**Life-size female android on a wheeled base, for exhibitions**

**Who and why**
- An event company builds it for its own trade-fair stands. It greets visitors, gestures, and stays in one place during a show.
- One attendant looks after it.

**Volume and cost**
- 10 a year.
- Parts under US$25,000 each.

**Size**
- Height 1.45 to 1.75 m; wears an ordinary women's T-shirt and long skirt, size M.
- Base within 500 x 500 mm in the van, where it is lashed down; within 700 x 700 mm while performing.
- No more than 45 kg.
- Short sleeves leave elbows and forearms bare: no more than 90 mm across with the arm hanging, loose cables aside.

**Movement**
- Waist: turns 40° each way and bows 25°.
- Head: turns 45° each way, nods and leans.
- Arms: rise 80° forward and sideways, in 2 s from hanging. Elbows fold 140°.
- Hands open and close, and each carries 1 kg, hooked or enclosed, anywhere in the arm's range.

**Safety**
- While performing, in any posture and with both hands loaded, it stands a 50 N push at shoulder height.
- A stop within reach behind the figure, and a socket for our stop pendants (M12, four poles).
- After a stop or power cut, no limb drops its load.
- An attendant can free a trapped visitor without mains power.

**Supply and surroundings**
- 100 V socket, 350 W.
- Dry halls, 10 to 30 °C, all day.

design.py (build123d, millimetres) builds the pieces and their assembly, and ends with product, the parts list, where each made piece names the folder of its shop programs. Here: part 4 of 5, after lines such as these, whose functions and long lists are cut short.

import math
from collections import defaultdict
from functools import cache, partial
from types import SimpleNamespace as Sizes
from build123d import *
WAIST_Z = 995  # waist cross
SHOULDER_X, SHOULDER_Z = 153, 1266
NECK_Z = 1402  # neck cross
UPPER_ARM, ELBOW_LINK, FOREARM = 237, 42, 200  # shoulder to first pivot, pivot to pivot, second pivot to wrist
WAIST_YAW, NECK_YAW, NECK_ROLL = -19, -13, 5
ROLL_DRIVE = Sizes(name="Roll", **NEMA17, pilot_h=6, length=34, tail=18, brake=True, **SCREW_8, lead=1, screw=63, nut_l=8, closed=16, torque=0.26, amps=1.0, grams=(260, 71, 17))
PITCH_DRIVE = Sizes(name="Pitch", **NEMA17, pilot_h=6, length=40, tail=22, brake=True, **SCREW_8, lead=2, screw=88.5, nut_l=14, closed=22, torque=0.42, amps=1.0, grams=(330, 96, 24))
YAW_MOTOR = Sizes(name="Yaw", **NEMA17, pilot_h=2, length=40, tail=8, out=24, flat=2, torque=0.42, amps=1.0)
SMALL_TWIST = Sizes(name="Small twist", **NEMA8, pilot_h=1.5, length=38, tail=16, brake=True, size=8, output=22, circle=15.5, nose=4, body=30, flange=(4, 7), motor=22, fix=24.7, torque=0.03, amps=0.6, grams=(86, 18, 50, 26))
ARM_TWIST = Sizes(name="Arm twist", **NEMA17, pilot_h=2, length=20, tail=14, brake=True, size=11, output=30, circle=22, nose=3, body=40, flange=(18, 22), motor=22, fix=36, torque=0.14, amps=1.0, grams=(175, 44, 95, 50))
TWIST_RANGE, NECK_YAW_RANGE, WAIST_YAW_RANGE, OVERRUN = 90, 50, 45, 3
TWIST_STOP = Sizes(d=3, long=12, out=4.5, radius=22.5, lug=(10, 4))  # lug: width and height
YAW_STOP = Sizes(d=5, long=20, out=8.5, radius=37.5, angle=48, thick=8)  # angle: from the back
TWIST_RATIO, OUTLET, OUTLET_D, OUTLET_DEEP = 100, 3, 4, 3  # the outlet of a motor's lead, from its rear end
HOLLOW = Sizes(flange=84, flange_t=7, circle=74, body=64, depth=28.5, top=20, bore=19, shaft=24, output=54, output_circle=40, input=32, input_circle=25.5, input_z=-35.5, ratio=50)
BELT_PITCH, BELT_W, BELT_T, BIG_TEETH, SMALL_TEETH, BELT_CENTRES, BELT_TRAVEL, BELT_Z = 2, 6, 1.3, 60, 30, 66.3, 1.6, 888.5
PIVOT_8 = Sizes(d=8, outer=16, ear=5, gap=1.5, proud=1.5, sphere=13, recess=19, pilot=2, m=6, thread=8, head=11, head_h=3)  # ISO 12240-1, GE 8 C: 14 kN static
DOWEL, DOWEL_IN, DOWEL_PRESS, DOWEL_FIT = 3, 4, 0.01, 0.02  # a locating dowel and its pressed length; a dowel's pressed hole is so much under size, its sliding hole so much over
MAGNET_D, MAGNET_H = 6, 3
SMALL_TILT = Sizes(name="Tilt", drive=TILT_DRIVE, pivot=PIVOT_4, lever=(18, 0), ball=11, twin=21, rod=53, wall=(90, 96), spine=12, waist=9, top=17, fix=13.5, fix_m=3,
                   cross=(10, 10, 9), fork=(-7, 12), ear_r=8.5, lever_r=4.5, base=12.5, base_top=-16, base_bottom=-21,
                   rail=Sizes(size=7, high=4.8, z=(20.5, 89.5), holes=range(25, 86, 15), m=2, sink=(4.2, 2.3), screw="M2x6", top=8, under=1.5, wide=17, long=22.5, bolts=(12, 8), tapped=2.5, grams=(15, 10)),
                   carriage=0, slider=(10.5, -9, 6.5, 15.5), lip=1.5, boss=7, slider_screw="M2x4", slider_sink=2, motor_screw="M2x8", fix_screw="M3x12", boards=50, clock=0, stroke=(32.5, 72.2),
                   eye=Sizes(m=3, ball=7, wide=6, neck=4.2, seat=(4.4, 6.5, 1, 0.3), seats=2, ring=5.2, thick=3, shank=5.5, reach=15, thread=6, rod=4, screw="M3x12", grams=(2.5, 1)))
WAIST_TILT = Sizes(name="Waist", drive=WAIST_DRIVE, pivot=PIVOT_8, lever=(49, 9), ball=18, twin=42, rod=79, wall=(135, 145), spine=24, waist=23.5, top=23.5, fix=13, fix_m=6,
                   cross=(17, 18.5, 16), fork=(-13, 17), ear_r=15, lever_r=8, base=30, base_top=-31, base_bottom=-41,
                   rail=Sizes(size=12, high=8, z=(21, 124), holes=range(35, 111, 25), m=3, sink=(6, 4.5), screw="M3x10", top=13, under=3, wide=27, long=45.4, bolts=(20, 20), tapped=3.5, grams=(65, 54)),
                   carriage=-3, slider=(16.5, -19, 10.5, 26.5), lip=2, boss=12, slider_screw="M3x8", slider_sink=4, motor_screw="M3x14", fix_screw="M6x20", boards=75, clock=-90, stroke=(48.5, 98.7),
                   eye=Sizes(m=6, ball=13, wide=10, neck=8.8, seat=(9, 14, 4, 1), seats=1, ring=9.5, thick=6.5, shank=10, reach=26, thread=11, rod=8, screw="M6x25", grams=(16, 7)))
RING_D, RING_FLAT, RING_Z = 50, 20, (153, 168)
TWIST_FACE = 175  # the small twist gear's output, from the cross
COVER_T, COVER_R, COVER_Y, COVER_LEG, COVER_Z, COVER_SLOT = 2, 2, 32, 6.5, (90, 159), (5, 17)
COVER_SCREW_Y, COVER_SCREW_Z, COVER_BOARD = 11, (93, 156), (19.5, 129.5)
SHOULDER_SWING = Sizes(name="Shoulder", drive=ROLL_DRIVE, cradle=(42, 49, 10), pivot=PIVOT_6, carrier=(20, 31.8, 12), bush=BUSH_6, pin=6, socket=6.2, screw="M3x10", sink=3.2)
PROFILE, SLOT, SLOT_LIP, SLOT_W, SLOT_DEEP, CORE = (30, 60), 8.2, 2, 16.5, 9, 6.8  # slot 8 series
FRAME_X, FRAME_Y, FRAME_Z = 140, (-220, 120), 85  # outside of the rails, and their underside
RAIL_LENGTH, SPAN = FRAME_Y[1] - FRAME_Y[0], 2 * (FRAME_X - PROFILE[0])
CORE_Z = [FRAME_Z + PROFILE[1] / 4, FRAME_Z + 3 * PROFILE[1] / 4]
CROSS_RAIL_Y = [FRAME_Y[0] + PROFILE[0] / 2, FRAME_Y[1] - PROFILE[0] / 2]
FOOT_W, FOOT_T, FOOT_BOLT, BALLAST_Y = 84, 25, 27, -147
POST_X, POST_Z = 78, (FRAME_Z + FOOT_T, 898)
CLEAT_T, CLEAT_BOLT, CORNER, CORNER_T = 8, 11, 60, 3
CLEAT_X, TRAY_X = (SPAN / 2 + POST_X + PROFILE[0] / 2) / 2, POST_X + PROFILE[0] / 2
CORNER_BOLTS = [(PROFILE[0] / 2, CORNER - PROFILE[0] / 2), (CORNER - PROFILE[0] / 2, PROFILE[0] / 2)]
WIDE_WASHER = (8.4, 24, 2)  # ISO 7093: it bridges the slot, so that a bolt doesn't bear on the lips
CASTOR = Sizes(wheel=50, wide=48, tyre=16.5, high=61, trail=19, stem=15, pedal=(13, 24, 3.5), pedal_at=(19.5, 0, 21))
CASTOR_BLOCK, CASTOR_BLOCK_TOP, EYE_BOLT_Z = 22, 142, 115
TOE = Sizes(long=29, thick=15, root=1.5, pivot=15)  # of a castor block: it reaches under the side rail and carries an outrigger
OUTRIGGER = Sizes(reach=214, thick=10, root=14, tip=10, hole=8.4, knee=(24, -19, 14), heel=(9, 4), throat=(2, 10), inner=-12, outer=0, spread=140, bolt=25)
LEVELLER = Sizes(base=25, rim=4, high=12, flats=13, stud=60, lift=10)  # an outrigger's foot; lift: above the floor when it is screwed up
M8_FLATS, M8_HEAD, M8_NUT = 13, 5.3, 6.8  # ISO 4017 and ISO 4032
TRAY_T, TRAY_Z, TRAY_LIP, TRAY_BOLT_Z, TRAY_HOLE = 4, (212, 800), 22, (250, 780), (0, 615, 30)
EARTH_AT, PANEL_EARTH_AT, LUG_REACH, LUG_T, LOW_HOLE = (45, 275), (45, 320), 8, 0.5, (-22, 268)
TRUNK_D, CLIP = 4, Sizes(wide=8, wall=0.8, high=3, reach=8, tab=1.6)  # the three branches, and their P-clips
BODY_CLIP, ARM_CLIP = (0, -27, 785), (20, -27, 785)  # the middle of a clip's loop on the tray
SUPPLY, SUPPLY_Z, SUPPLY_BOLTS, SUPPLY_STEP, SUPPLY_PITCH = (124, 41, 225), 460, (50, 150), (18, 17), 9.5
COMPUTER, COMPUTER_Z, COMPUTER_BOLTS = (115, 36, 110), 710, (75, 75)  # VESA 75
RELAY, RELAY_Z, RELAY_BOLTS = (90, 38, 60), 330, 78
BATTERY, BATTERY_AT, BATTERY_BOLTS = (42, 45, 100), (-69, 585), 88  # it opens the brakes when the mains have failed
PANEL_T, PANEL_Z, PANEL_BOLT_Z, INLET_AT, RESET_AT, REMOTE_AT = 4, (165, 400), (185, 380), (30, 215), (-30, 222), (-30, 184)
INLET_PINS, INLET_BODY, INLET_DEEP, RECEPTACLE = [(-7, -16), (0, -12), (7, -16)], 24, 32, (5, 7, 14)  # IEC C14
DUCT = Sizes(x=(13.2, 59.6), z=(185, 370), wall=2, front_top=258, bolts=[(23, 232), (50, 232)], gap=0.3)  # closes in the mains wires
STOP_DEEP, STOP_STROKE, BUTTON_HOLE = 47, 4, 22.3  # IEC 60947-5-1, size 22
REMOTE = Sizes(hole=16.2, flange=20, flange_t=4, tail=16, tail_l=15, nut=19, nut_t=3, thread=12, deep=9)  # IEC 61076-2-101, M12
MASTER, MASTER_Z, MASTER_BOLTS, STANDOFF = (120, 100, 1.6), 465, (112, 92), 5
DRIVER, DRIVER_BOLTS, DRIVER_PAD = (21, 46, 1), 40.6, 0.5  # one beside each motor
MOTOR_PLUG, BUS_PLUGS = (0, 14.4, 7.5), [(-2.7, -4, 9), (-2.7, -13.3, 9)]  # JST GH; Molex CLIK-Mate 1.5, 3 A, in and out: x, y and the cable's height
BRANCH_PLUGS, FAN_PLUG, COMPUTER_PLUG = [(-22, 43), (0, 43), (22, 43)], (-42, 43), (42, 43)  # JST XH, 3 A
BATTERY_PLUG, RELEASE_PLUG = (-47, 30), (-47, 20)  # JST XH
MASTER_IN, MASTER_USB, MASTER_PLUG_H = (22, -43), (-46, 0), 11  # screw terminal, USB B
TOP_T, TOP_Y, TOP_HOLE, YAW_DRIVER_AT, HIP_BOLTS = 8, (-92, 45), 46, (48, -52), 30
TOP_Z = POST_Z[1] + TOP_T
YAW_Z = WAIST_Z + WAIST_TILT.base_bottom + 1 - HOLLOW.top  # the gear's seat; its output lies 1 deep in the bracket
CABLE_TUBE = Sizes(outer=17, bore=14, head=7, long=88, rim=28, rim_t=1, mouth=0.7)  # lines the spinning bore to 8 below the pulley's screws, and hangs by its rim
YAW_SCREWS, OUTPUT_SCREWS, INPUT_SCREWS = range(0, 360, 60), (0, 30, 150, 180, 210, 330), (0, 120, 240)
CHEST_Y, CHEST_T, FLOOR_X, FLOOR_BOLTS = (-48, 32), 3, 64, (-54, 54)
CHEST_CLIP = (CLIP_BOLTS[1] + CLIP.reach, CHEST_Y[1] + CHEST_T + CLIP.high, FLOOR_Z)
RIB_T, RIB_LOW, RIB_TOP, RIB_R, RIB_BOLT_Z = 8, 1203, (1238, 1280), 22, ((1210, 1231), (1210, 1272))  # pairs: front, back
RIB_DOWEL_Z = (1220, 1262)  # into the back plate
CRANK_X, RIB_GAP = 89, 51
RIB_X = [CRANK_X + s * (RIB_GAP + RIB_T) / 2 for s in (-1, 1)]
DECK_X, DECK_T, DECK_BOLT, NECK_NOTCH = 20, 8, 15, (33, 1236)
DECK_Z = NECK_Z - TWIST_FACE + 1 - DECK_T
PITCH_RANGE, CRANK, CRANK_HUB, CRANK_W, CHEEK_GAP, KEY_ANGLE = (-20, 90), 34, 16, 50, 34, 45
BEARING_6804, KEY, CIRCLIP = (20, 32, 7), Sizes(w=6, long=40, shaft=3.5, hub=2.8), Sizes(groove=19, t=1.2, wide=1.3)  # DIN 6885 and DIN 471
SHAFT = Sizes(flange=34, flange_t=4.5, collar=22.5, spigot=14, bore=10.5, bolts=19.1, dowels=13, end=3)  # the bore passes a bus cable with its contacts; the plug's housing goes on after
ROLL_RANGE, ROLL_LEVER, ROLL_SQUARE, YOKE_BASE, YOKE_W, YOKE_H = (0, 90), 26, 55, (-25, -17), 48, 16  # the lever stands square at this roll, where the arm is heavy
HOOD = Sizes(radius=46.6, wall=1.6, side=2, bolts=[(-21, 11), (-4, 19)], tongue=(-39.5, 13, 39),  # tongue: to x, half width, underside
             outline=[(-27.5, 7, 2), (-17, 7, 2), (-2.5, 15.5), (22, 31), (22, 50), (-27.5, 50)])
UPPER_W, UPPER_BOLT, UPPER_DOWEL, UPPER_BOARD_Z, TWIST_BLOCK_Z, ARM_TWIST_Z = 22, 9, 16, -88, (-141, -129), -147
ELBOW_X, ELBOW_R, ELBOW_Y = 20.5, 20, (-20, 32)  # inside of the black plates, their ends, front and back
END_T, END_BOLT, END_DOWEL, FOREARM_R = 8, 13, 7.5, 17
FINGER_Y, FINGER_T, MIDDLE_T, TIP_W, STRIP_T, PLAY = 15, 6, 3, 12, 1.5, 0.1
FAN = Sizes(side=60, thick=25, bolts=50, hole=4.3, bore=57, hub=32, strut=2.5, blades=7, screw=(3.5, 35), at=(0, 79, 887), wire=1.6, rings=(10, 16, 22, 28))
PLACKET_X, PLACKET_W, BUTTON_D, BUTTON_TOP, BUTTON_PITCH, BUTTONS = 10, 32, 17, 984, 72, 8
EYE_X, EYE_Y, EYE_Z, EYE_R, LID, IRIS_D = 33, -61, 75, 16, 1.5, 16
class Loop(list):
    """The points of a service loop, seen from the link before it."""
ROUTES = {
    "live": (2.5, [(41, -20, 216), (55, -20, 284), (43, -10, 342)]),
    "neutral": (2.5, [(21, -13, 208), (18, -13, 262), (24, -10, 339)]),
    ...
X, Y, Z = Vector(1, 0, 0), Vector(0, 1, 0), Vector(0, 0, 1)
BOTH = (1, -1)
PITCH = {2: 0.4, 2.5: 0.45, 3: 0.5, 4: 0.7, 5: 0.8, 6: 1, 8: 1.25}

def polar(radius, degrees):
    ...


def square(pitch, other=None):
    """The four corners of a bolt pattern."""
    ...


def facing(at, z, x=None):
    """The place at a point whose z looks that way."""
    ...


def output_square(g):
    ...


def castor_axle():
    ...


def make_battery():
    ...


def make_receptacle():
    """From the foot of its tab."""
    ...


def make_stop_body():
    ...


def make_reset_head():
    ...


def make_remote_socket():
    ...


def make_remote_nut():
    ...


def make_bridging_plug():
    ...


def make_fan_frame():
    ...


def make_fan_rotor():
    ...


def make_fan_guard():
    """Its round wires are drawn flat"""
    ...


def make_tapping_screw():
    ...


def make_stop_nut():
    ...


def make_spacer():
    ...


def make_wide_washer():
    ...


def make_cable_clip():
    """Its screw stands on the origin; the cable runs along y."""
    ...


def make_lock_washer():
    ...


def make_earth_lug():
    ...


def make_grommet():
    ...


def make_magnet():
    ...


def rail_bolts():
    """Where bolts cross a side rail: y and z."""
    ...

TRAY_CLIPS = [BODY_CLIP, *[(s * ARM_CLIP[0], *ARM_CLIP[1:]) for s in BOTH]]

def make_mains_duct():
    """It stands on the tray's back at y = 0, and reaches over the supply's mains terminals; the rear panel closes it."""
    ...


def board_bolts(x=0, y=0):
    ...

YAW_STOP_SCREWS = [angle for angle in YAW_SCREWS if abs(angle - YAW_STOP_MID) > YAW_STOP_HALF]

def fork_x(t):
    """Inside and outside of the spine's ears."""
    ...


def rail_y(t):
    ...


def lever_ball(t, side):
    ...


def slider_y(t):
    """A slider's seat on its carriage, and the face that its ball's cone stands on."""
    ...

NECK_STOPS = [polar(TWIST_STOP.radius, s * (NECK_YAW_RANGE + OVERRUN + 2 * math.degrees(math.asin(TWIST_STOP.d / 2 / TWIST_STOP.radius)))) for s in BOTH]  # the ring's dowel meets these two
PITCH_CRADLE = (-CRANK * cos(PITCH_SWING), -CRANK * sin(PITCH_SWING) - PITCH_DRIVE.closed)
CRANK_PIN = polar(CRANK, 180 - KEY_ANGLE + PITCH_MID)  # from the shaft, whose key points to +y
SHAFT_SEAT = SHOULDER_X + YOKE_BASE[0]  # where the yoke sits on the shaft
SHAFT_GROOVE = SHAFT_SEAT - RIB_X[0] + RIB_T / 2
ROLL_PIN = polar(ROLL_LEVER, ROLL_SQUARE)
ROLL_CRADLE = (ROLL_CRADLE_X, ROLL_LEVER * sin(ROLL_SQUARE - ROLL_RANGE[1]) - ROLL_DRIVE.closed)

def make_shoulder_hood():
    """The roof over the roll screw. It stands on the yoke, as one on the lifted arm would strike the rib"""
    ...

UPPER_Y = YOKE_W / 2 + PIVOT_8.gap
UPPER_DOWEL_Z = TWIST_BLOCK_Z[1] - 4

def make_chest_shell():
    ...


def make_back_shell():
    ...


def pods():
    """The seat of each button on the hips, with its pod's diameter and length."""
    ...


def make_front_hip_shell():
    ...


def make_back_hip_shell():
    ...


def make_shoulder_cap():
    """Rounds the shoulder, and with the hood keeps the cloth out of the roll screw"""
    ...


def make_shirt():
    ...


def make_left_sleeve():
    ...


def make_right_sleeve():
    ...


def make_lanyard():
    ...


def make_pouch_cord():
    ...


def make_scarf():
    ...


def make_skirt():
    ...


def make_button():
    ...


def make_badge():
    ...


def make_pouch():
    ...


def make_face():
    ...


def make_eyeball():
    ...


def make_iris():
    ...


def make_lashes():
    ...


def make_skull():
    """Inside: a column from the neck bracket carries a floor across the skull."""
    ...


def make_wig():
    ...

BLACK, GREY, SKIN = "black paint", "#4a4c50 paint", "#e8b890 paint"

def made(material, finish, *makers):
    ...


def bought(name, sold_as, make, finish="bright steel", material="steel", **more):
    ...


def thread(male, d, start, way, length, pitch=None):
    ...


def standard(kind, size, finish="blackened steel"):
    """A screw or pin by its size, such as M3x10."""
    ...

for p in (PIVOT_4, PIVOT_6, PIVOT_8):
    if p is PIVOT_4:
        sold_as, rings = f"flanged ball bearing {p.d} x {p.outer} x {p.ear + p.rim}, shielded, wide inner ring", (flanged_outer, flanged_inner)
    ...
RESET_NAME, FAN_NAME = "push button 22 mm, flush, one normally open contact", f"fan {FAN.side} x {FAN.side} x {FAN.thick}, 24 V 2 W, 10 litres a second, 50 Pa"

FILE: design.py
bought("Reset body", RESET_NAME, make_stop_body, "black plastic", "PA6", grams=25, threads=[thread(True, 22, (0, 0, 0), -Z, 14, 1)])
bought("Reset head", RESET_NAME, make_reset_head, "blue plastic", "PA6", grams=2)
RELEASE_NAME = "push button 22 mm, flush, spring return, one normally open contact 24 V 3 A"
bought("Release body", RELEASE_NAME, make_stop_body, "black plastic", "PA6", grams=25, threads=[thread(True, 22, (0, 0, 0), -Z, 14, 1)])
bought("Release head", RELEASE_NAME, make_reset_head, "white plastic", "PA6", grams=2)
bought("Battery", "buffer battery unit 24 V 0.6 Ah, NiMH, with charger, thermal cut-out and an output fused at 3 A", make_battery, GREY, "PA6", grams=330)
bought("Remote socket", "M12 panel socket, 4 poles, with lead", make_remote_socket, "nickel", "brass", grams=15,
       threads=[thread(True, REMOTE.tail, (0, 0, 0), -Z, REMOTE.tail_l, 1.5), thread(False, REMOTE.thread, (0, 0, REMOTE.flange_t), -Z, REMOTE.deep, 1)])
bought("Remote nut", "panel nut M16 x 1.5", make_remote_nut, "nickel", "brass", threads=[thread(False, REMOTE.tail, (0, 0, 0), -Z, REMOTE.nut_t, 1.5)])
bought("Bridging plug", "M12 bridging plug for two stop channels", make_bridging_plug, "black plastic", "PA6", grams=12, threads=[thread(True, REMOTE.thread, (0, 0, 0), -Z, REMOTE.deep - 1, 1)])
bought("Fan frame", FAN_NAME, make_fan_frame, "black plastic", "PA6", grams=38)
bought("Fan rotor", FAN_NAME, make_fan_rotor, "black plastic", "PA6", grams=24)
bought("Fan guard", f"wire finger guard for a fan of {FAN.side}", make_fan_guard, "zinc steel")
bought("Tapping screw", "TAPPING {}x{}".format(*FAN.screw), make_tapping_screw, "zinc steel")
bought("Stop nut", "panel nut M22 x 1", make_stop_nut, "black plastic", "PA6", threads=[thread(False, 22, (0, 0, 0), -Z, 6, 1)])
bought("Spacer", f"nylon spacer sleeve 3.2 x 6 x {STANDOFF}", make_spacer, "white plastic", "PA6")
bought("Wide washer", "large washer ISO 7093, M8", make_wide_washer, "blackened steel")
bought("Cable clip", f"steel P-clip for a cable of {TRUNK_D}, hole M4", make_cable_clip, "zinc steel")
bought("Receptacle", "fully insulated push-on receptacle, crimped", make_receptacle, "blue plastic", "PA6")
bought("Lock washer", "toothed lock washer DIN 6797 A 4.3", make_lock_washer, "zinc steel", "spring steel")
bought("Earth lug", "earth lug M4 with two tags, tinned", make_earth_lug, "nickel", "brass")
bought("Grommet", f"rubber grommet for a {TRAY_HOLE[2]} hole", make_grommet, "black rubber", "rubber")
bought("Magnet", f"MAGNET {MAGNET_D}x{MAGNET_H}", make_magnet, "nickel")

made("PA12", SKIN, make_chest_shell, make_back_shell)
made("PA12", "white plastic", make_skull, make_shoulder_cap, make_shoulder_hood, make_front_hip_shell, make_back_hip_shell)
made("resin", SKIN, make_face)
made("ABS V0", "black plastic", make_mains_duct)
bought("Eyeball", f"doll's eye, half round, {2 * EYE_R} mm", make_eyeball, "white plastic", "acrylic")
bought("Iris", f"doll's eye, half round, {2 * EYE_R} mm", make_iris, "#303848 plastic", "acrylic")
bought("Lashes", "false eyelashes", make_lashes, "#2a1a14 fabric", "fabric")
bought("Wig", "bob wig with fringe", make_wig, "#a07c3a fabric", "fabric", grams=130)
bought("Shirt", "cotton T-shirt, size M", make_shirt, "#f0eee4 fabric", "fabric", grams=110)
bought("Left sleeve", "cotton T-shirt, size M", make_left_sleeve, "#f0eee4 fabric", "fabric", grams=15)
bought("Right sleeve", "cotton T-shirt, size M", make_right_sleeve, "#f0eee4 fabric", "fabric", grams=15)
bought("Scarf", "neck scarf", make_scarf, "#2a1830 fabric", "fabric", grams=40)
bought("Skirt", "long buttoned cotton skirt, size M", make_skirt, "#59632c fabric", "fabric", grams=420)
bought("Button", f"four-hole button {BUTTON_D}", make_button, "#3c4220 plastic", "acrylic")
bought("Badge", "card holder on a lanyard", make_badge, "white plastic", "PVC", grams=12)
bought("Lanyard", "card holder on a lanyard", make_lanyard, "#30305a fabric", "fabric", grams=3)
bought("Pouch cord", "phone pouch on a neck cord", make_pouch_cord, "#201c20 fabric", "fabric", grams=5)
bought("Pouch", "phone pouch on a neck cord", make_pouch, "#201c20 fabric", "fabric", grams=45)


# ================================================================ links, joints and steps of assembly
PLACES, BODIES = defaultdict(list), {}
JOINS, JOINTS, STOPS, LOOPS, COUPLES, DRIVES, TOOLS, CABLES, SLINGS = ([] for _ in range(9))
SET_UP = {"outer": {}, "inner": {}, "feet": {}}  # the moves that spread the outriggers, in their order
HERE = Location()


def numbers(vector):
    return [round(c, 8) for c in vector]


def spin(axis, degrees):
    return Location((0, 0, 0), tuple(axis), degrees)


class Link:
    """A body, seen from one of its frames."""

    def __init__(self, name, frame=HERE, hand=1):
        self.name, self.frame, self.hand = name, frame, hand
        BODIES.setdefault(name, [])

    def __mul__(self, place):
        return Link(self.name, self.frame * place)

    def beside(self, other):
        """This body, seen from another's frame."""
        return Link(self.name, other.frame)

    def handed(self, side):
        """The same frame with x mirrored on the right side, for points that both arms share."""
        return Link(self.name, self.frame, side)

    def at(self, point=(0, 0, 0)):
        x, y, z = Vector(point)
        return (self.frame * Pos(self.hand * x, y, z)).position

    def way(self, direction):
        return self.at(direction) - self.at()

    def put(self, piece, place=HERE):
        PLACES[piece].append(self.frame * place)
        BODIES[self.name].append(f"{piece}-{len(PLACES[piece])}")
        return BODIES[self.name][-1]

    def joint(self, kind, name, axis, limits=None, **more):
        """A new body that moves about, or along, an axis through this frame's origin."""
        JOINTS.append({"name": name, "type": kind, "on": self.name, "moves": name, "at": numbers(self.at()), "axis": numbers(self.way(axis)), **({"range": limits} if limits else {}), **more})
        return Link(name, self.frame)

    def hinge(self, name, axis, angle=0, limits=None, **more):
        """A hinge that stands at an angle; its limits are counted from upright."""
        return self.joint("hinge", name, axis, limits and [end - angle for end in limits], **more) * spin(axis, angle)


def close_loop(link, other, point, axis, **more):
    LOOPS.append({"between": [link.name, other.name], "at": numbers(link.at(point)), "axis": numbers(link.way(axis)), **more})


def geared(rotor, drive, ratio, between):
    COUPLES.append({"follows": rotor.name, "drive": drive.name, "ratio": ratio, "between": between, "unit": True})


def driven(joint, motor, rated, peak, speed, **more):
    """At the shortest lever of the range, rated takes 70 % of the motor's holding torque at most. The torques hold at low speed; the speed is that without a load."""
    DRIVES.append({"joint": joint.name, "by": motor, "rated": rated, "peak": peak, "speed": speed, **more})


class Plug(Link):
    """A driver's plug: its loose wires fold over on top of it, and the cable leaves along the board."""


def leaving(socket, toward):
    out, run = socket.way(Z), toward - socket.at()
    return (run - out * run.dot(out)).normalized() if isinstance(socket, Plug) else out


def cable(name, start, end, *links, finish="black rubber"):
    """Lays a cable along its route. The z of start and end looks out of their sockets; each leg of the route lies on its link."""
    (d, *legs), links, stops = ROUTES[name], iter(links), [(start, start.at())]
    for leg in legs:
        link = link if isinstance(leg, Loop) else next(links)
        stops += [(link, link.at(point)) for point in leg]
    stops.append((end, end.at()))
    spans = [(after - before).normalized() for (_, before), (_, after) in zip(stops, stops[1:])]
    runs = [leaving(start, stops[1][1]), *[(a + b).normalized() for a, b in zip(spans, spans[1:])], -leaving(end, stops[-2][1])]
    runs = [link.way(Z) if any((at - link.at(clip)).length < 1e-6 for clip in (BODY_CLIP, ARM_CLIP, CHEST_CLIP)) else run for (link, at), run in zip(stops, runs)]
    CABLES.append({"d": d, "finish": finish, "through": [[link.name, numbers(at), numbers(run)] for (link, at), run in zip(stops, runs)]})


def motor_socket(m, case, z=0):
    return case * facing((m.frame / 2 - OUTLET_DEEP, 0, z + m.length + m.tail - OUTLET), X)


class Bench:
    """Steps of assembly in their order. A bench with a name builds a group.

    Screws on moving links, the noses of the ball nuts and the ends of the push rods are set with thread locker"""

    def __init__(self, name=None, first=None):
        self.name, self.steps = name, []
        if first:
            self.fit(first)

    def fit(self, what, way=None, travel=20, **more):
        if isinstance(what, Bench):
            self.steps.append({"group": what.name, "steps": what.steps})
        copies = ["@" + what.name] if isinstance(what, Bench) else [what] if isinstance(what, str) else what
        self.steps.append({"put": copies, **({"from": numbers(way), "travel": travel} if way else {}), **more})
        return what

    def screw(self, link, size, seats, out, kind="Cap screw", deep=0, **more):
        """Screws whose heads seat at these points, so deep in a counterbore, and look that way."""
        self.fit([link.put(standard(kind, size), facing(seat, out)) for seat in seats], link.way(out), float(size.split("x")[1]) + 1 + deep, **more)

    def press(self, link, piece, seat, out, into, travel=12):
        JOINS.append([self.fit(link.put(piece, facing(seat, out)), link.way(out), travel), into, "press"])

    def pin(self, link, d, length, head, out, into, kind="Grooved pin"):
        """A pin whose outer end lies at head. A grooved pin goes in plain half first: that is the journal, and the grooves stay in what holds it."""
        self.press(link, standard(kind, f"{d}x{length}", "bright steel"), Vector(head) - out * length, out, into, length + 12)

    def dowels(self, link, seats, out, into):
        """Locating dowels that stand out of a face at these points."""
        for seat in seats:
            self.pin(link, DOWEL, 2 * DOWEL_IN, Vector(seat) + out * DOWEL_IN, out, into, "Dowel")

    def stop(self, link, stop, seat, out, into):
        """A stop dowel that stands out of a face."""
        self.pin(link, stop.d, stop.long, Vector(seat) + out * stop.out, out, into, "Dowel")

    def bearing(self, p, ear, plate, turning, face, out):
        """A bearing goes into a plate from its outer face; the inner ring belongs to the turning body."""
        rings = [ear.put(f"Outer ring {p.d}", facing(face, out)), turning.beside(ear).put(f"Inner ring {p.d}", facing(face, out))]
        JOINS.append([self.fit(rings, ear.way(out), 12)[0], plate, "glue"])  # retaining compound

    def pivot(self, p, ear, turning, face, out):
        self.fit(turning.beside(ear).put(f"Pivot screw {p.d}", facing(Vector(face) + out * p.proud, out)), ear.way(out), 18)

    def clip(self, link, seat, tab, size):
        """A P-clip for an upright cable on a face that looks along y; tab is the way from its loop to its screw."""
        self.fit(link.put("Cable clip", facing(seat, Y, tab)), link.way(Y))
        self.screw(link, size, [Vector(seat) + Y * CLIP.tab], Y, "Button screw")

    def driver(self, link, at, out, along):
        """A driver board on its heat pad. Gives the motor's plug and the two of the bus, which are alike."""
        seat = link * facing(at, out, along.cross(out))
        self.fit(seat.put("Driver pad"), seat.way(Z), 5)
        self.fit(seat.put("Driver board", Pos(0, 0, DRIVER_PAD)), seat.way(Z), 5)
        self.screw(seat, "M2x4", [(x, y, DRIVER_PAD + DRIVER[2]) for x, y in board_bolts()], Z)
        motor, inner, outer = [Plug(link.name, seat.frame * Pos(0, 0, DRIVER_PAD + DRIVER[2]) * Pos(spot)) for spot in (MOTOR_PLUG, *BUS_PLUGS)]
        return Sizes(motor=motor, inner=inner, outer=outer)


# ================================================================ drives
def screw_motor(m, case, name, nut, nut_place):
    """A stepper whose shaft is a ball screw, with its nut. Gives stator, rotor, nut and thrust bearing."""
    rotor = case.hinge(f"{name} rotor", Z)
    unit = [case.put(f"{m.name} stator"), rotor.put(f"{m.name} rotor"), nut.put(f"{m.name} nut", nut_place), case.put(f"{m.name} thrust bearing")]
    geared(rotor, nut, -360 / m.lead, unit[1:3])
    return unit


def swing_drive(name, s, m, host, centre, lever, pin, axis, clock=0):
    """A screw that swings in a cradle on the host and pushes a pin of the lever."""
    centre, pin, axis = host.at(centre), lever.at(pin), host.way(axis)
    reach = (centre - pin).length
    swing = Link(host.name, facing(centre, centre - pin, axis.cross(centre - pin))).hinge(f"{name} cradle", Y)
    on_collar = m.screw - m.collar[1] - m.nose_l + (s.carrier[2] - s.cradle[2]) / 2
    nut = (swing * Pos(0, 0, -reach)).joint("slide", f"{name} nut", Z, [reach - on_collar, reach - m.closed + 0.5])
    close_loop(nut, lever, (0, 0, 0), Y)
    bench = Bench(f"{name} drive", swing.put(f"{s.name} cradle"))
    case = swing * Pos(0, 0, s.cradle[2] / 2) * Rot(0, 0, clock)
    unit = bench.fit(screw_motor(m, case, name, nut, Pos(0, 0, s.carrier[2] / 2)), swing.way(Z), m.screw + 5)
    bench.screw(swing, s.screw, [(x, y, s.sink - s.cradle[2] / 2) for x, y in square(m.bolts)], -Z)
    carrier = bench.fit(nut.put(f"{s.name} carrier"), swing.way(-Z), m.screw)
    return Sizes(bench=bench, swing=swing, nut=nut, carrier=carrier, motor=unit[:2], socket=motor_socket(m, case))


def bush_cheeks(bench, s, lever, fork, drive):
    """A bush goes into each cheek of a forked lever, from the inside."""
    for k in BOTH:
        bench.press(lever.beside(drive.nut), f"Bush {s.bush.d}", Y * k * (s.carrier[1] / 2 + PLAY + s.bush.flange_t), Y * -k, fork, s.bush.length + 1)


def pin_carrier(bench, s, drive):
    for k in BOTH:
        bench.pin(drive.nut, s.pin, s.bush.pin, Y * k * (s.carrier[1] / 2 - s.socket + s.bush.pin), Y * k, drive.carrier, "Pull dowel")


def twist_gear(g, name, case, output, joint):
    """A stepper with a strain wave gear; both links are seen from its output face."""
    rotor = case.hinge(f"{name} rotor", Z)
    unit = [case.put(f"{g.name} stator"), rotor.put(f"{g.name} rotor"), case.put(f"{g.name} housing"), output.put(f"{g.name} output")]
    geared(rotor, joint, -TWIST_RATIO, unit[1::2])
    return unit


def bolt_output(bench, g, output):
    bench.screw(output, "M3x8", [(x, y, 1 + 3.5 - END_T) for x, y in output_square(g)], -Z)


def tilt_module(t, name, near, middle, far, wall):
    """Two screws side by side on a spine, seen from the cross; the push rods are added later."""
    m, r, face = t.drive, t.rail, slider_y(t)[1]
    bench = Bench(f"{name} spine")
    bar = bench.fit(near.put(f"{t.name} spine"))
    pack, sides = Bench(f"{name} motors", near.put(wall, Pos(0, 0, t.wall[0]))), []
    for s, hand in zip(BOTH, "ab"):
        lever = (near.frame.inverse() * far.frame * Pos(lever_ball(t, s))).position
        high = lever.Z + math.sqrt(t.rod ** 2 - (lever.X - t.ball) ** 2 - (lever.Y - s * t.twin) ** 2)
        slide = (near * Pos(0, 0, high)).joint("slide", f"{name} slider {hand}", Z, [end - high for end in t.stroke])
        turned_round = Rot(0, 0, 90 - 90 * s) * Pos(0, rail_y(t), 0)
        _, carriage = bench.fit([near.put(f"{t.name} rail", turned_round), slide.put(f"{t.name} carriage", turned_round * Pos(0, 0, t.carriage))], near.way(Y * s))
        for holes, parked in ((r.holes[:-2], t.stroke[1] - 1), (r.holes[-2:], t.stroke[0] + 1)):  # the carriage is slid to the other end of its rail
            bench.screw(near, r.screw, [(0, s * (rail_y(t) + r.high - r.sink[1]), z) for z in holes], Y * s, aside={carriage: numbers(near.way(Z) * (parked - high))})
        case = near * Rot(0, 0, 90 - 90 * s) * Pos(0, t.twin, t.wall[1]) * Rot(0, 0, t.clock)
        unit = pack.fit(screw_motor(m, case, f"{name} {hand}", slide, Pos(0, s * t.twin, t.slider[3])), near.way(Z), m.screw + 5)
        pack.screw(near, t.motor_screw, [(x, y + s * t.twin, t.wall[0]) for x, y in square(m.bolts)], -Z)
        pack.fit(slide.put(f"{t.name} slider {hand}"), near.way(-Z), m.screw)
        sides.append(Sizes(s=s, hand=hand, slide=slide, motor=unit[:2], socket=motor_socket(m, case)))
    bench.fit(pack, near.way(Z), t.wall[0])
    for side in sides:
        bench.screw(side.slide, t.slider_screw, [(x, side.s * (face - t.slider_sink), z + t.carriage) for x, z in square(*t.rail.bolts)], Y * side.s)
    bench.screw(near, t.fix_screw, [(s * t.fix, 0, t.wall[1]) for s in BOTH], Z)  # last, with the sliders run up, so that the guides set the wall in line
    for side in sides:
        side.board = bench.driver(near, (side.s * t.waist, 0, t.boards), X * side.s, Z)
        bench.bearing(t.pivot, near, bar, middle, X * side.s * fork_x(t)[1], X * side.s)
    bench.fit(middle.put(f"{t.name} cross"), near.way(-Z), 30)
    for s in BOTH:
        bench.pivot(t.pivot, near, middle, X * s * fork_x(t)[1], X * s)
    return Sizes(t=t, name=name, bench=bench, near=near, middle=middle, far=far, sides=sides)


def bracket_face(t, s):
    return Y * s * (t.cross[1] + t.pivot.gap + t.pivot.ear)


def tilt_bracket(t, name, middle, far):
    bench = Bench(f"{name} bracket")
    fork = bench.fit(far.put(f"{t.name} bracket"))
    for s in BOTH:
        bench.bearing(t.pivot, far, fork, middle, bracket_face(t, s), Y * s)
    return bench


def couple_tilt(bench, module):
    """Pins the cross in its bracket, and hangs a push rod between each slider and its lever."""
    t, far, e = module.t, module.far, module.t.eye
    for side in module.sides:
        bench.pivot(t.pivot, far, module.middle, bracket_face(t, side.s), Y * side.s)
    for side in module.sides:
        ball, lever, name = Vector(t.ball, side.s * t.twin, 0), lever_ball(t, side.s), f"{module.name} rod {side.hand}"
        run = side.slide.at(ball) - far.at(lever)
        rod = Link(side.slide.name, facing(side.slide.at(ball), run, module.near.way(Y).cross(run))).joint("ball", name, Z)
        close_loop(rod, far, (0, 0, -t.rod), Z, type="ball")
        group = Bench(name, rod.put(f"{t.name} rod", Pos(0, 0, -t.rod / 2)))
        ends = ((side.slide, ball, HERE, Z), (far, lever, Pos(0, 0, -t.rod) * Rot(0, 180, 0), -Z))
        for link, centre, end, out in ends:
            group.fit([rod.put(f"{t.name} rod eye", end), link.put(f"{t.name} rod ball", Pos(centre))], rod.way(out), e.thread + 1)
        outward, stack = Y * side.s, e.wide / 2 + e.seat[2]
        for link, centre, *_ in ends:
            bench.fit(link.put(f"{t.name} ball seat", facing(centre - outward * stack, outward)), link.way(outward))
        bench.fit(group, module.near.way(outward))
        for link, centre, *_ in ends:
            if e.seats > 1:
                bench.fit(link.put(f"{t.name} ball seat", facing(centre + outward * stack, -outward)), link.way(outward))
            bench.screw(link, e.screw, [centre + outward * (stack if e.seats > 1 else e.wide / 2)], outward)


def drive_tilt(module, joints, ratings, **more):
    """Both screws work both joints, and the ratings are those of the pair; each joint names one of them"""
    for joint, other, side, rating in zip(joints, joints[::-1], module.sides, ratings):
        driven(joint, side.motor, *rating, **{"with": other.name}, **more)


def ring_and_covers(module, name, case, output, joint, clock=HERE):
    """Closes a small tilt module with its twist gear, and wires its three drives; clock turns the ring's stop dowel. Gives the gear's motor and its driver."""
    g, near, bench, case = SMALL_TWIST, module.near, module.bench, case * Rot(0, 0, 180)
    ring = Bench(f"{name} ring")
    seat = ring.fit((near * clock).put("Twist ring", Pos(0, 0, RING_Z[0])))
    ring.stop(near * clock, TWIST_STOP, (0, TWIST_STOP.radius, RING_Z[1]), Z, seat)
    unit = ring.fit(twist_gear(g, name, case, output, joint), near.way(Z), 80)
    ring.screw(near, "M2x8", [(x, y, TWIST_FACE - g.nose) for x, y in square(g.fix)], Z)
    covers = [near * Rot(0, 0, angle) for angle in (0, 180)]
    for cover in covers:
        bench.fit(cover.put("Motor cover"), cover.way(Y), 30)
        for s in BOTH:
            bench.screw(cover, "M2.5x6", [(s * (RING_FLAT + COVER_T), COVER_SCREW_Y, COVER_SCREW_Z[0])], X * s, "Button screw")
    bench.fit(ring, near.way(Z), 70)
    for cover in covers:
        for s in BOTH:
            bench.screw(cover, "M2.5x6", [(s * (RING_FLAT + COVER_T), COVER_SCREW_Y, COVER_SCREW_Z[1])], X * s, "Button screw")
    board, (a, b) = cover_driver(bench, near), module.sides
    for side, cover in zip(module.sides, covers):
        cable("tilt lead", side.socket, side.board.motor, cover)
    cable("small twist lead", motor_socket(g, case, g.motor), board.motor, near)
    cable("cover to spine", board.outer, b.board.inner, near)
    cable("through the spine", b.board.outer, a.board.outer, near)
    return unit[:2], board


def cover_driver(bench, cover):
    return bench.driver(cover, (-RING_FLAT - COVER_T, *COVER_BOARD), -X, Z)


# ================================================================ stand
def slot_nuts(bench, link, spots, out, along, travel):
    """Nuts slide into a slot from its end."""
    for spot in spots:
        bench.fit(link.put("Slot nut", facing(Vector(spot) - out * SLOT_LIP, out, along)), link.way(along), travel)


def hang_outrigger(bench, post, block, name, layer, outward):
    """One bolt is its pivot and its clamp: slackened, it lets the outrigger swing; at 20 N m it holds it against the toe."""
    o, folded, inward = OUTRIGGER, getattr(OUTRIGGER, layer), post.way(-X)
    seat = post * Pos(-TOE.pivot, 0, FRAME_Z - CASTOR.high - TOE.thick - o.thick)
    link = Link(post.name, facing(seat.at(Z * o.thick / 2), inward.cross(outward), inward)).hinge(f"{name} {layer} outrigger", Z, folded, (folded, o.spread))
    joint, copy = JOINTS[-1], bench.fit(link.put("Outrigger"), -Z)
    bench.fit(seat.put("Clamp bolt", facing((0, 0, 0), -Z)), -Z, o.bolt + 1)
    joint["holds_by"], SET_UP[layer][link.name] = [copy, block], o.spread - folded
    STOPS.append({"joint": link.name, "at": o.spread - folded, "between": [copy, block]})
    return Sizes(name=link.name, joint=joint, copy=copy, block=block, tip=Link(link.name, Pos(link.at(X * o.reach) - Z * o.thick / 2)))

def pair_outriggers(bench, outer, inner):
    """The outer one folds against the inner one, and is spread first. Their feet are then screwed down to the floor, and locked."""
    inner.joint["after"] = {outer.name: SET_UP["outer"][outer.name]}
    for outrigger, against in ((inner, inner.block), (outer, inner.copy)):
        STOPS.append({"joint": outrigger.name, "at": 0, "between": [outrigger.copy, against]})
        name, down = f"{outrigger.name} foot", -360 * LEVELLER.lift / PITCH[8]
        foot = outrigger.tip.joint("screw", name, Z, [down, 0], pitch=PITCH[8])
        unit = Bench(name, foot.put("Levelling foot", Pos(0, 0, LEVELLER.lift - foot.at().Z)))
        unit.fit(foot.put("Lock nut", Pos(0, 0, -M8_NUT)), Z, LEVELLER.stud)
        bench.fit(unit, -Z, LEVELLER.stud)
        SET_UP["feet"][name] = down


def build_stand(bench, base):
    middle, top, w = sum(CORE_Z) / 2, FRAME_Z + PROFILE[1], PROFILE[0]
    plate_bolts = rail_bolts()[1]
    corners = [base * Pos(i * FRAME_X, FRAME_Y[j > 0], top) * Rot(0, 0, angle) for i, j, angle in ((-1, -1, 0), (1, -1, 90), (1, 1, 180), (-1, 1, 270))]
    spots = [corner.at((x, y, 0)) for corner in corners for x, y in CORNER_BOLTS]
    foot = Bench("foot", base.put("Foot plate", Pos(0, 0, FRAME_Z)))
    for s in BOTH:
        foot.fit(base.put("Post", Pos(s * POST_X, 0, POST_Z[0])), Z)
        foot.screw(base, "M8x45", [(s * POST_X, k * PROFILE[1] / 4, FRAME_Z) for k in BOTH], -Z)
        foot.fit(base.put("Cleat", Pos(s * CLEAT_X, 0, POST_Z[0])), Z)
        foot.screw(base, "M6x16", [(s * CLEAT_X, k * CLEAT_BOLT, POST_Z[0] + CLEAT_T) for k in BOTH], Z)
        slot_nuts(foot, base, [(s * POST_X, -PROFILE[1] / 2, z) for z in TRAY_BOLT_Z], -Y, Z, POST_Z[1])
        slot_nuts(foot, base, [(s * POST_X, PROFILE[1] / 2, z) for z in PANEL_BOLT_Z], Y, Z, POST_Z[1])
    bench.fit(foot)
    for s in BOTH:
        bench.fit(base.put("Side rail", facing((s * (FRAME_X - w / 2), FRAME_Y[1], middle), -Y, X)), X * s)
        slot_nuts(bench, base, sorted((p for p in spots if abs(p.X - s * (FRAME_X - w / 2)) < 1), key=lambda p: p.Y), Z, Y, RAIL_LENGTH)
    for z in CORE_Z:
        bench.fit(base.put("Ballast", Pos(0, BALLAST_Y, FRAME_Z + z - CORE_Z[0])), Z, 70)
    for s in BOTH:
        bench.fit([base.put("Wide washer", facing((s * FRAME_X, y, z), X * s)) for y, z in plate_bolts], X * s)
        bench.screw(base, "M8x40", [(s * (FRAME_X + WIDE_WASHER[2]), y, z) for y, z in plate_bolts], X * s, "Button screw")
    for y, end, outward in zip(CROSS_RAIL_Y, ("front", "rear"), (-Y, Y)):
        beam = Bench(f"cross rail at {y:g}", base.put("Cross rail", facing((-SPAN / 2, y, middle), X, Y)))
        slot_nuts(beam, base, sorted((p for p in spots if abs(p.Y - y) < 1), key=lambda p: p.X), Z, X, SPAN)
        bench.fit(beam, Z, 70)
        outriggers = {}
        for s, layer in zip(BOTH, ("inner", "outer")):
            post = base * Pos(s * FRAME_X, y, CASTOR.high) * Rot(0, 0, 90 - 90 * s)
            carrier = bench.fit(post.put("Castor block"), X * s, TOE.long + 5)
            bench.screw(post, "M8x60", [(CASTOR_BLOCK - 8.5, 0, z - CASTOR.high) for z in CORE_Z], X)
            bench.fit(post.put("Eye bolt", facing((CASTOR_BLOCK, 0, EYE_BOLT_Z - CASTOR.high), X, Y)), X * s)
            outriggers[layer] = hang_outrigger(bench, post, carrier, end, layer, outward)
            name, stem = f"castor {len(PLACES['Castor stem']) + 1}", Link(base.name, Pos(post.at(X * CASTOR_BLOCK / 2)))
            hood = stem.hinge(name, Z) * Rot(0, 0, 90)
            hubs = [hood * facing(castor_axle() + Y * k * (CASTOR.wide / 2 - CASTOR.tyre + 0.3), Y * k) for k in BOTH]
            bench.fit([stem.put("Castor stem"), hood.put("Castor hood"), *[hub.hinge(f"{name} wheel {hand}", Z).put("Castor wheel") for hub, hand in zip(hubs, "ab")]], -Z)
        pair_outriggers(bench, **outriggers)
    for corner in corners:
        bench.fit(corner.put("Corner plate"), Z)
        bench.screw(corner, "M6x10", [(x, y, CORNER_T) for x, y in CORNER_BOLTS], Z, "Button screw")


def earth_stud(bench, seat):
    """A lug on a toothed washer, under a screw that holds nothing else. Gives its lower and its upper tag."""
    for layer, piece in enumerate(("Lock washer", "Earth lug")):
        bench.fit(seat.put(piece, Pos(0, 0, layer * LUG_T)), seat.way(Z))
    bench.screw(seat, "M4x6", [Z * 2 * LUG_T], Z, "Button screw")
    return [seat * facing((end * LUG_REACH, 0, 3 * LUG_T), X * end) for end in (-1, 1)]


def push_button(bench, seat, name):
    kind = name.split()[-1].title()
    button = [seat.put(f"{kind} body"), seat.joint("slide", f"{name.lower()} button", Z, (-STOP_STROKE, 0)).put(f"{kind} head")]
    JOINTS[-1]["holds_by"] = bench.fit(button, seat.way(Z), 50)  # its own spring
    bench.fit(seat.put("Stop nut", Pos(0, 0, -PANEL_T)), seat.way(-Z), 50)


def build_electrics(bench, base):
    back, front = base * Pos(0, -PROFILE[1] / 2, 0), base * Pos(0, -PROFILE[1] / 2 - TRAY_T, 0)
    tray = Bench("tray", back.put("Tray"))
    for x, z in (TRAY_HOLE[:2], LOW_HOLE):
        tray.fit(back.put("Grommet", facing((x, 0, z), -Y)), -Y)
    tray.fit(back.put("Supply", Pos(0, 0, SUPPLY_Z)), Y)
    tray.screw(front, "M4x8", [(x, 0, z + SUPPLY_Z) for x, z in square(*SUPPLY_BOLTS)], -Y, "Button screw")
    tray.fit(front.put("Computer", Pos(0, 0, COMPUTER_Z)), -Y)
    tray.screw(back, "M4x8", [(x, 0, z + COMPUTER_Z) for x, z in square(*COMPUTER_BOLTS)], Y, "Button screw")
    tray.fit(front.put("Safety relay", Pos(0, 0, RELAY_Z)), -Y)
    tray.screw(front, "M4x8", [(s * RELAY_BOLTS / 2, -3, RELAY_Z) for s in BOTH], -Y, "Button screw")
    tray.fit(front.put("Battery", Pos(BATTERY_AT[0], 0, BATTERY_AT[1])), -Y)
    tray.screw(front, "M4x6", [(BATTERY_AT[0], -3, BATTERY_AT[1] + s * BATTERY_BOLTS / 2) for s in BOTH], -Y, "Button screw")
    studs = [earth_stud(tray, back * facing((EARTH_AT[0], 0, EARTH_AT[1]), Y, Z))]
    tray.fit(back.put("Mains duct"), Y, 50)
    tray.screw(back, "M4x6", [(x, DUCT.wall, z) for x, z in DUCT.bolts], Y, "Button screw")
    for x, _, z in TRAY_CLIPS:
        tray.clip(back, (x + CLIP.reach, 0, z), X, "M4x6")
    tray.fit([front.put("Spacer", facing((x, 0, z + MASTER_Z), -Y)) for x, z in square(*MASTER_BOLTS)], -Y)
    tray.fit(front.put("Master board", facing((0, -STANDOFF, MASTER_Z), -Y, X)), -Y)
    tray.screw(front, "M3x10", [(x, -STANDOFF - MASTER[2], z + MASTER_Z) for x, z in square(*MASTER_BOLTS)], -Y)
    bench.fit(tray, -Y, 60)
    bench.screw(front, "M6x12", [(s * POST_X, 0, z) for s in BOTH for z in TRAY_BOLT_Z], -Y, "Button screw")
    rear = base * Pos(0, PROFILE[1] / 2 + PANEL_T, 0)
    panel = Bench("rear panel", rear.put("Rear panel", Pos(0, -PANEL_T, 0)))
    inlet, reset, remote = [rear * facing((x, 0, z), Y, -X) for x, z in (INLET_AT, RESET_AT, REMOTE_AT)]
    socket = panel.fit(inlet.put("Inlet"), Y, 40)
    for x, y in INLET_PINS:
        JOINS.append([panel.fit(inlet.put("Receptacle", Pos(x, y, -INLET_BODY)), -Y, 12), socket, "press"])
    panel.screw(inlet, "M3x6", [(s * 20, 0, 3) for s in BOTH], Z, "Button screw")
    push_button(panel, reset, "Reset")
    panel.fit(remote.put("Remote socket"), Y)
    panel.fit(remote.put("Remote nut", Pos(0, 0, -PANEL_T)), -Y)
    panel.fit(remote.put("Bridging plug", Pos(0, 0, REMOTE.flange_t)), Y)  # the attendant's stop pendant takes its place
    studs.append(earth_stud(panel, rear * facing((PANEL_EARTH_AT[0], -PANEL_T, PANEL_EARTH_AT[1]), -Y, Z)))
    bench.fit(panel, Y, 60)
    bench.screw(rear, "M6x12", [(s * POST_X, 0, z) for s in BOTH for z in PANEL_BOLT_Z], Y, "Button screw")
    return wire_stand(back, front, inlet, reset, remote, *studs)


def wire_stand(back, front, inlet, reset, remote, tray_stud, panel_stud):
    """Mains, drive supply, stop circuit, brake release and computer. Gives the plugs of the right arm's, the body's and the left arm's branch, and the fan's."""
    base = Link(back.name)
    terminal = lambda k: back * facing((SUPPLY_PITCH * (4 - k), SUPPLY_STEP[0] + 4, SUPPLY_Z - SUPPLY[2] / 2 + SUPPLY_STEP[1]), -Z)
    relay = lambda x, end: front * facing((x, -12, RELAY_Z + end * RELAY[2] / 2), Z * end)
    computer = lambda x: front * facing((x, -18, COMPUTER_Z - COMPUTER[2] / 2 + 8), -Z)
    neutral, earth, live = [inlet * facing((x, y, -INLET_DEEP - 3), -Z) for x, y in INLET_PINS[::-1]]
    master = front * facing((0, -STANDOFF - MASTER[2], MASTER_Z), -Y, X)
    cable("live", live, terminal(0), base, finish="brown plastic")
    cable("neutral", neutral, terminal(1), base, finish="blue plastic")
    cable("earth", earth, tray_stud[0], base, finish="green plastic")
    cable("supply earth", tray_stud[1], terminal(2), base, finish="green plastic")
    cable("panel earth", tray_stud[1], panel_stud[0], base, finish="green plastic")
    cable("supply to relay", terminal(8), relay(4, -1), base)
    contacts = {name: base * seat * facing((0, 0, -STOP_DEEP), -Z) for name, (seat, *_) in pods().items()}
    cable("stop circuit", contacts["Stop"], relay(-14, -1), base)
    cable("battery", front * facing((BATTERY_AT[0], -30, BATTERY_AT[1] + 12 - BATTERY[2] / 2), -Z), master * Pos(*BATTERY_PLUG, MASTER_PLUG_H), base)
    cable("release", master * Pos(*RELEASE_PLUG, MASTER_PLUG_H), contacts["Left release"], base)
    for name in ("Body release", "Right release"):
        cable(name.lower(), contacts["Left release"], contacts[name], base)
    cable("remote stop", remote * facing((0, 0, -REMOTE.tail_l), -Z), relay(-21, -1), base)
    cable("reset", reset * facing((0, 0, -STOP_DEEP), -Z), relay(-28, -1), base)
    cable("relay to master", relay(MASTER_IN[0], 1), master * facing((MASTER_IN[0], MASTER_IN[1] - 5, 4.4), -Y), base)
    cable("computer supply", master * Pos(*COMPUTER_PLUG, MASTER_PLUG_H), computer(30), base)
    cable("USB", computer(-30), master * Pos(*MASTER_USB, MASTER_PLUG_H), base)
    return [master * Pos(*spot, MASTER_PLUG_H) for spot in (*BRANCH_PLUGS, FAN_PLUG)]


# ================================================================ waist
def build_yaw(bench, base, branch):
    h, m, gear = HOLLOW, YAW_MOTOR, base * Pos(0, 0, YAW_Z)
    hips = base.hinge("waist yaw", Z, WAIST_YAW, (-WAIST_YAW_RANGE, WAIST_YAW_RANGE))
    shaft, motor = gear.hinge("waist gear input", Z), base * Pos(0, -BELT_CENTRES, TOP_Z)
    rotor = motor.hinge("waist yaw rotor", Z)
    deck = Bench("yaw drive", base.put("Top plate", Pos(0, 0, POST_Z[1])))
    deck.fit(base.put("Waist housing", Pos(0, 0, TOP_Z)), Z)
    unit = deck.fit([gear.put("Hollow housing"), hips.put("Hollow output", Pos(0, 0, YAW_Z)), shaft.put("Hollow input")], Z, 40)
    deck.screw(gear, "M3x45", [(*polar(h.circle / 2, a), h.flange_t) for a in YAW_SCREWS if a not in YAW_STOP_SCREWS], Z)
    deck.fit(gear.put("Yaw stop", Pos(0, 0, h.flange_t)), Z)
    deck.screw(gear, "M3x50", [(*polar(h.circle / 2, a), h.flange_t + YAW_STOP.thick) for a in YAW_STOP_SCREWS], Z)
    big = deck.fit(shaft.put("Gear pulley", Pos(0, 0, BELT_Z - YAW_Z)), -Z)
    deck.screw(shaft, "M3x16", [(*polar(h.input_circle / 2, a), BELT_Z - YAW_Z - 1.5) for a in INPUT_SCREWS], -Z)
    stepper = deck.fit([motor.put("Yaw stator"), rotor.put("Yaw rotor")], Z, 30)
    deck.screw(motor, "M3x12", [(x, y, -TOP_T) for x, y in square(m.bolts)], -Z)
    small = deck.fit(rotor.put("Motor pulley", Pos(0, 0, BELT_Z - TOP_Z)), -Z)
    deck.fit(rotor.put("Set screw", facing((m.flat + 4, 0, BELT_Z - TOP_Z - 4.5), X)), X, 8)
    belt = deck.fit(base.put("Belt", Pos(0, 0, BELT_Z)), in_place="opened")
    board = deck.driver(base, (*YAW_DRIVER_AT, POST_Z[1]), -Z, -Y)
    cable("yaw feed", branch, board.inner, base)
    cable("yaw lead", motor_socket(m, motor), board.motor, base)
    geared(shaft, hips, -h.ratio, [unit[2], unit[1]])
    COUPLES.append({"follows": rotor.name, "drive": shaft.name, "between": [small, big], "belt": belt})  # toothed, drawn smooth
    driven(hips, stepper, 10, 26, 45)
    bench.fit(deck, Z)
    bench.screw(base, "M8x25", [(x, y, TOP_Z) for x, y in square(2 * POST_X, PROFILE[1] / 2)], Z)
    return hips, board.outer


def build_waist(bench, base, hips, bus):
    t = WAIST_TILT
    far = hips * facing((0, 0, WAIST_Z), Z, Y)
    middle = far.hinge("waist pitch", -Y, 0, (-10, 30))
    near = middle.hinge("waist roll", X, 0, (-10, 10))
    fork = tilt_bracket(t, "waist", middle, far)
    fork.stop(far, YAW_STOP, (*polar(YAW_STOP.radius, YAW_STOP.angle), t.base_bottom), -Z, fork.steps[0]["put"][0])
    bench.fit(fork, Z)
    bench.screw(far, "M3x14", [(*polar(HOLLOW.output_circle / 2, a), t.base_top) for a in OUTPUT_SCREWS], Z)
    bench.press(far, "Cable tube", Z * t.base_top, Z, fork.steps[0]["put"][0], CABLE_TUBE.long + 5)
    module = tilt_module(t, "waist", near, middle, far, "Chest floor")
    bench.fit(module.bench, Z, 50)
    couple_tilt(bench, module)
    drive_tilt(module, (middle, near), ((40, 80, 20), (25, 65, 20)), brake=True)
    chest, (a, b) = near.beside(hips), module.sides
    cable("waist feed", bus, a.board.outer, base, hips, chest)
    cable("over the floor", a.board.inner, b.board.inner, chest)
    cable("back waist lead", a.socket, a.board.motor, chest)
    cable("front waist lead", b.socket, b.board.motor, chest)
    return chest, b.board.outer


# ================================================================ neck
def build_neck(chest, bus):
    t, down = SMALL_TILT, facing((0, 0, NECK_Z), -Z, Y)
    neck = chest.hinge("neck yaw", Z, NECK_YAW, (-NECK_YAW_RANGE, NECK_YAW_RANGE))
    near = neck * down
    middle = near.hinge("neck roll", -X, NECK_ROLL, (-20, 20))
    far = middle.hinge("neck pitch", Y, 0, (-20, 35))
    module = tilt_module(t, "neck", near, middle, far, "Motor wall")
    face = Pos(0, 0, TWIST_FACE) * Rot(180, 0, 0)
    output = chest * down * face
    motor, board = ring_and_covers(module, "neck yaw", near * face, output, neck)
    cable("neck feed", bus, board.inner, chest, near)
    bench = module.bench
    bench.fit(tilt_bracket(t, "neck", middle, far), far.way(-Z), 30)
    couple_tilt(bench, module)
    deck = Bench("neck deck")
    plate = deck.fit(chest.put("Neck deck", Pos(0, 0, DECK_Z)))
    for x, y in NECK_STOPS:
        deck.stop(chest, TWIST_STOP, (x, y, DECK_Z + DECK_T), Z, plate)
    bench.fit(deck, -Z)
    bolt_output(bench, SMALL_TWIST, output)
    driven(neck, motor, 1, 2, 90, brake=True)
    drive_tilt(module, (far, middle), ((2, 4, 60), (2, 4, 60)), brake=True)
    return bench, far * facing((0, 0, 0), -Z, Y)


# ================================================================ arms
def build_shoulder(arm, chest):
    """The pitch drive between its two ribs, with the shaft for the yoke."""
    side, s, name = arm.side, SHOULDER_SWING, f"{arm.name} shoulder pitch"
    pitch = (chest * Pos(side * SHOULDER_X, 0, SHOULDER_Z)).hinge(name, -X, arm.pitch, PITCH_RANGE)
    keyed = Link(pitch.name, Pos(chest.way(X) * -side * SHOULDER_X) * pitch.frame * Rot(KEY_ANGLE, 0, 0))  # x is the chest's
    axis, crank, out = chest * Pos(0, 0, SHOULDER_Z), keyed * Pos(side * CRANK_X, 0, 0), X * side
    drive = swing_drive(name, s, PITCH_DRIVE, axis, (side * CRANK_X, *PITCH_CRADLE), crank, (0, *CRANK_PIN), X)
    driven(pitch, drive.motor, 15, 23, 60, brake=True)
    ribs = []
    for x, way in zip(RIB_X, (-side, side)):
        plate, group = axis * Pos(side * x, 0, 0), Bench(f"{arm.name} rib at {x}")
        wall = group.fit(plate.put("Rib a" if way > 0 else "Rib b"))
        seat = facing(X * way * (RIB_T / 2 - BEARING_6804[2]), X * way)
        rings = group.fit([plate.put("Shaft outer ring", seat), pitch.beside(plate).put("Shaft inner ring", seat)], plate.way(X * way))
        JOINS.append([rings[0], wall, "glue"])
        group.dowels(plate, [(0, CHEST_Y[1], z - SHOULDER_Z) for z in RIB_DOWEL_Z], Y, wall)
        face = (way * (s.pivot.ear - RIB_T / 2), *PITCH_CRADLE)
        group.bearing(s.pivot, plate, wall, drive.swing, face, X * way)
        ribs.append((group, plate, face, X * way))
    lever = Bench(f"{arm.name} crank")
    hub = lever.fit(crank.put("Crank"))
    bush_cheeks(lever, s, crank, hub, drive)
    lever.fit(drive.bench, chest.way(-Y), 60)
    pin_carrier(lever, s, drive)
    shaft = keyed * Pos(side * SHAFT_SEAT, 0, 0) * Rot(0, -side * 90, 0)
    bench, inward = Bench(f"{arm.name} shoulder", shaft.put("Shoulder shaft")), chest.way(-out)
    bench.fit(ribs[1][0], inward, 80)
    bench.fit(crank.put("Key", facing(Y * (BEARING_6804[0] / 2 - KEY.shaft), Y, X)), crank.way(Y), 8)
    bench.fit(lever, inward, 70)
    bench.fit(ribs[0][0], inward)
    bench.fit(shaft.put("Circlip", Pos(0, 0, SHAFT_GROOVE)), inward, 8)
    for _, plate, face, way in ribs:
        bench.pivot(s.pivot, plate, drive.swing, face, way)
    return bench, pitch * Rot(0, 0, 90 - 90 * side), drive.socket


def dowelled_block(arm, piece, link):
    """An end block with the dowels that locate its two elbow plates."""
    bench = Bench(f"{arm.name} {piece.lower()}")
    end = bench.fit(link.put(piece))
    for k in BOTH:
        bench.dowels(link, [(k * ELBOW_X, y, END_T / 2 - 1) for y in (END_DOWEL, -END_DOWEL)], X * k, end)
    return bench


def build_arm(bench, arm, chest, yoke, bus):
    """Hangs an arm on its shoulder shaft; the yoke's x points outward."""
    side, s, g, name = arm.side, SHOULDER_SWING, ARM_TWIST, f"{arm.name} shoulder roll"
    upper = yoke.hinge(name, -Y, arm.roll, ROLL_RANGE)
    drive = swing_drive(name, s, ROLL_DRIVE, upper, (ROLL_CRADLE[0], 0, ROLL_CRADLE[1]), yoke, (ROLL_PIN[0], 0, ROLL_PIN[1]), Y)
    driven(upper, drive.motor, 15, 18, 60, brake=True)  # the motor holds 24 with the arm hanging and 33 with it level; its driver limits the screw to 1100 N
    head = Bench(f"{arm.name} yoke")
    fork = head.fit(yoke.put("Shoulder yoke"))
    head.dowels(yoke, [(YOKE_BASE[0], 0, SHAFT.dowels)], -X, fork)
    bench.fit(head, yoke.way(X))
    bench.screw(yoke, "M4x12", [(YOKE_BASE[1], y, z) for y, z in square(SHAFT.bolts)], X)
    bush_cheeks(bench, s, yoke, fork, drive)
    bench.fit(drive.bench, yoke.way(X), 60)
    pin_carrier(bench, s, drive)
    limb, square_on = Bench(f"{arm.name} arm"), upper * Rot(0, 0, 90 - 90 * side)  # x is the chest's again
    seat = limb.fit(square_on.put("Twist block", Pos(0, 0, TWIST_BLOCK_Z[0])))
    for k in BOTH:
        limb.dowels(upper, [(x, k * UPPER_Y, UPPER_DOWEL_Z) for x in (UPPER_DOWEL, -UPPER_DOWEL)], Y * k, seat)
    limb.stop(square_on, TWIST_STOP, (0, TWIST_STOP.radius, TWIST_BLOCK_Z[0]), -Z, seat)
    twist = square_on.hinge(f"{arm.name} arm twist", Z * -side, arm.twist, (-TWIST_RANGE, TWIST_RANGE))
    face = Pos(0, 0, ARM_TWIST_Z)
    unit = limb.fit(twist_gear(g, twist.name, upper * face, twist * face, twist), upper.way(Z), 30)
    driven(twist, unit[:2], 5, 9, 90, brake=True)  # the brake holds 0.07 at the motor, 7 at the joint
    limb.screw(upper, "M3x12", [(x, y, TWIST_BLOCK_Z[0] + 3.5) for x, y in square(g.fix)], -Z)
    limb.fit(dowelled_block(arm, "Elbow block", twist * face * Rot(180, 0, 0)), twist.way(-Z))
    bolt_output(limb, g, twist * face)
    plates, boards, cradle_seat = {}, {}, lambda k: (ROLL_CRADLE[0], k * (UPPER_Y + s.pivot.ear), ROLL_CRADLE[1])
    for k in BOTH:
        outside = k * (UPPER_Y + PIVOT_8.ear)
        plates[k] = limb.fit(upper.put("Shoulder plate", Pos(0, outside - k * PIVOT_8.ear / 2, 0)), upper.way(Y * k))
        limb.screw(upper, "M4x10", [(x, outside, sum(TWIST_BLOCK_Z) / 2) for x in (UPPER_BOLT, -UPPER_BOLT)], Y * k, "Button screw")
        boards[k * side] = limb.driver(upper, (0, outside, UPPER_BOARD_Z), Y * k, Z)
        limb.bearing(s.pivot, upper, plates[k], drive.swing, cradle_seat(k), Y * k)
    back, front = boards[1], boards[-1]
    on_yoke, on_arm = [(link * Rot(0, 0, 90 - 90 * side)).handed(side) for link in (yoke, upper)]
    cable("shoulder feed", bus, back.inner, chest.handed(side), on_yoke, on_arm)
    cable("round the arm", back.outer, front.inner, on_arm)
    cable("roll lead", drive.socket, back.motor, on_arm)
    cable("arm twist lead", motor_socket(g, upper * face, g.motor), front.motor, on_arm)
    build_elbow(limb, arm, twist * Pos(0, 0, -UPPER_ARM), on_arm, front.outer)
    bench.fit(limb, upper.way(-Z), 130)
    for k in BOTH:  # the roll bearings go in once the plates have passed the cradle
        bench.bearing(PIVOT_8, upper, plates[k], yoke, Y * k * (UPPER_Y + PIVOT_8.ear), Y * k)
        bench.pivot(PIVOT_8, upper, yoke, Y * k * (UPPER_Y + PIVOT_8.ear), Y * k)
        bench.pivot(s.pivot, upper, drive.swing, cradle_seat(k), Y * k)
    bench.fit(yoke.put("Shoulder hood"), yoke.way(Z), 50)
    for k in BOTH:
        bench.screw(yoke, "M3x6", [(x, k * (YOKE_W / 2 + PLAY + HOOD.side), z) for x, z in HOOD.bolts], Y * k, "Button screw")


def strip_between(link, name, start, end, axis):
    """A flat link on a hinge at its first eye."""
    start, end = link.at(start), Vector(end)
    return Link(link.name, facing(start, link.way(axis), end - start)).hinge(name, Z)
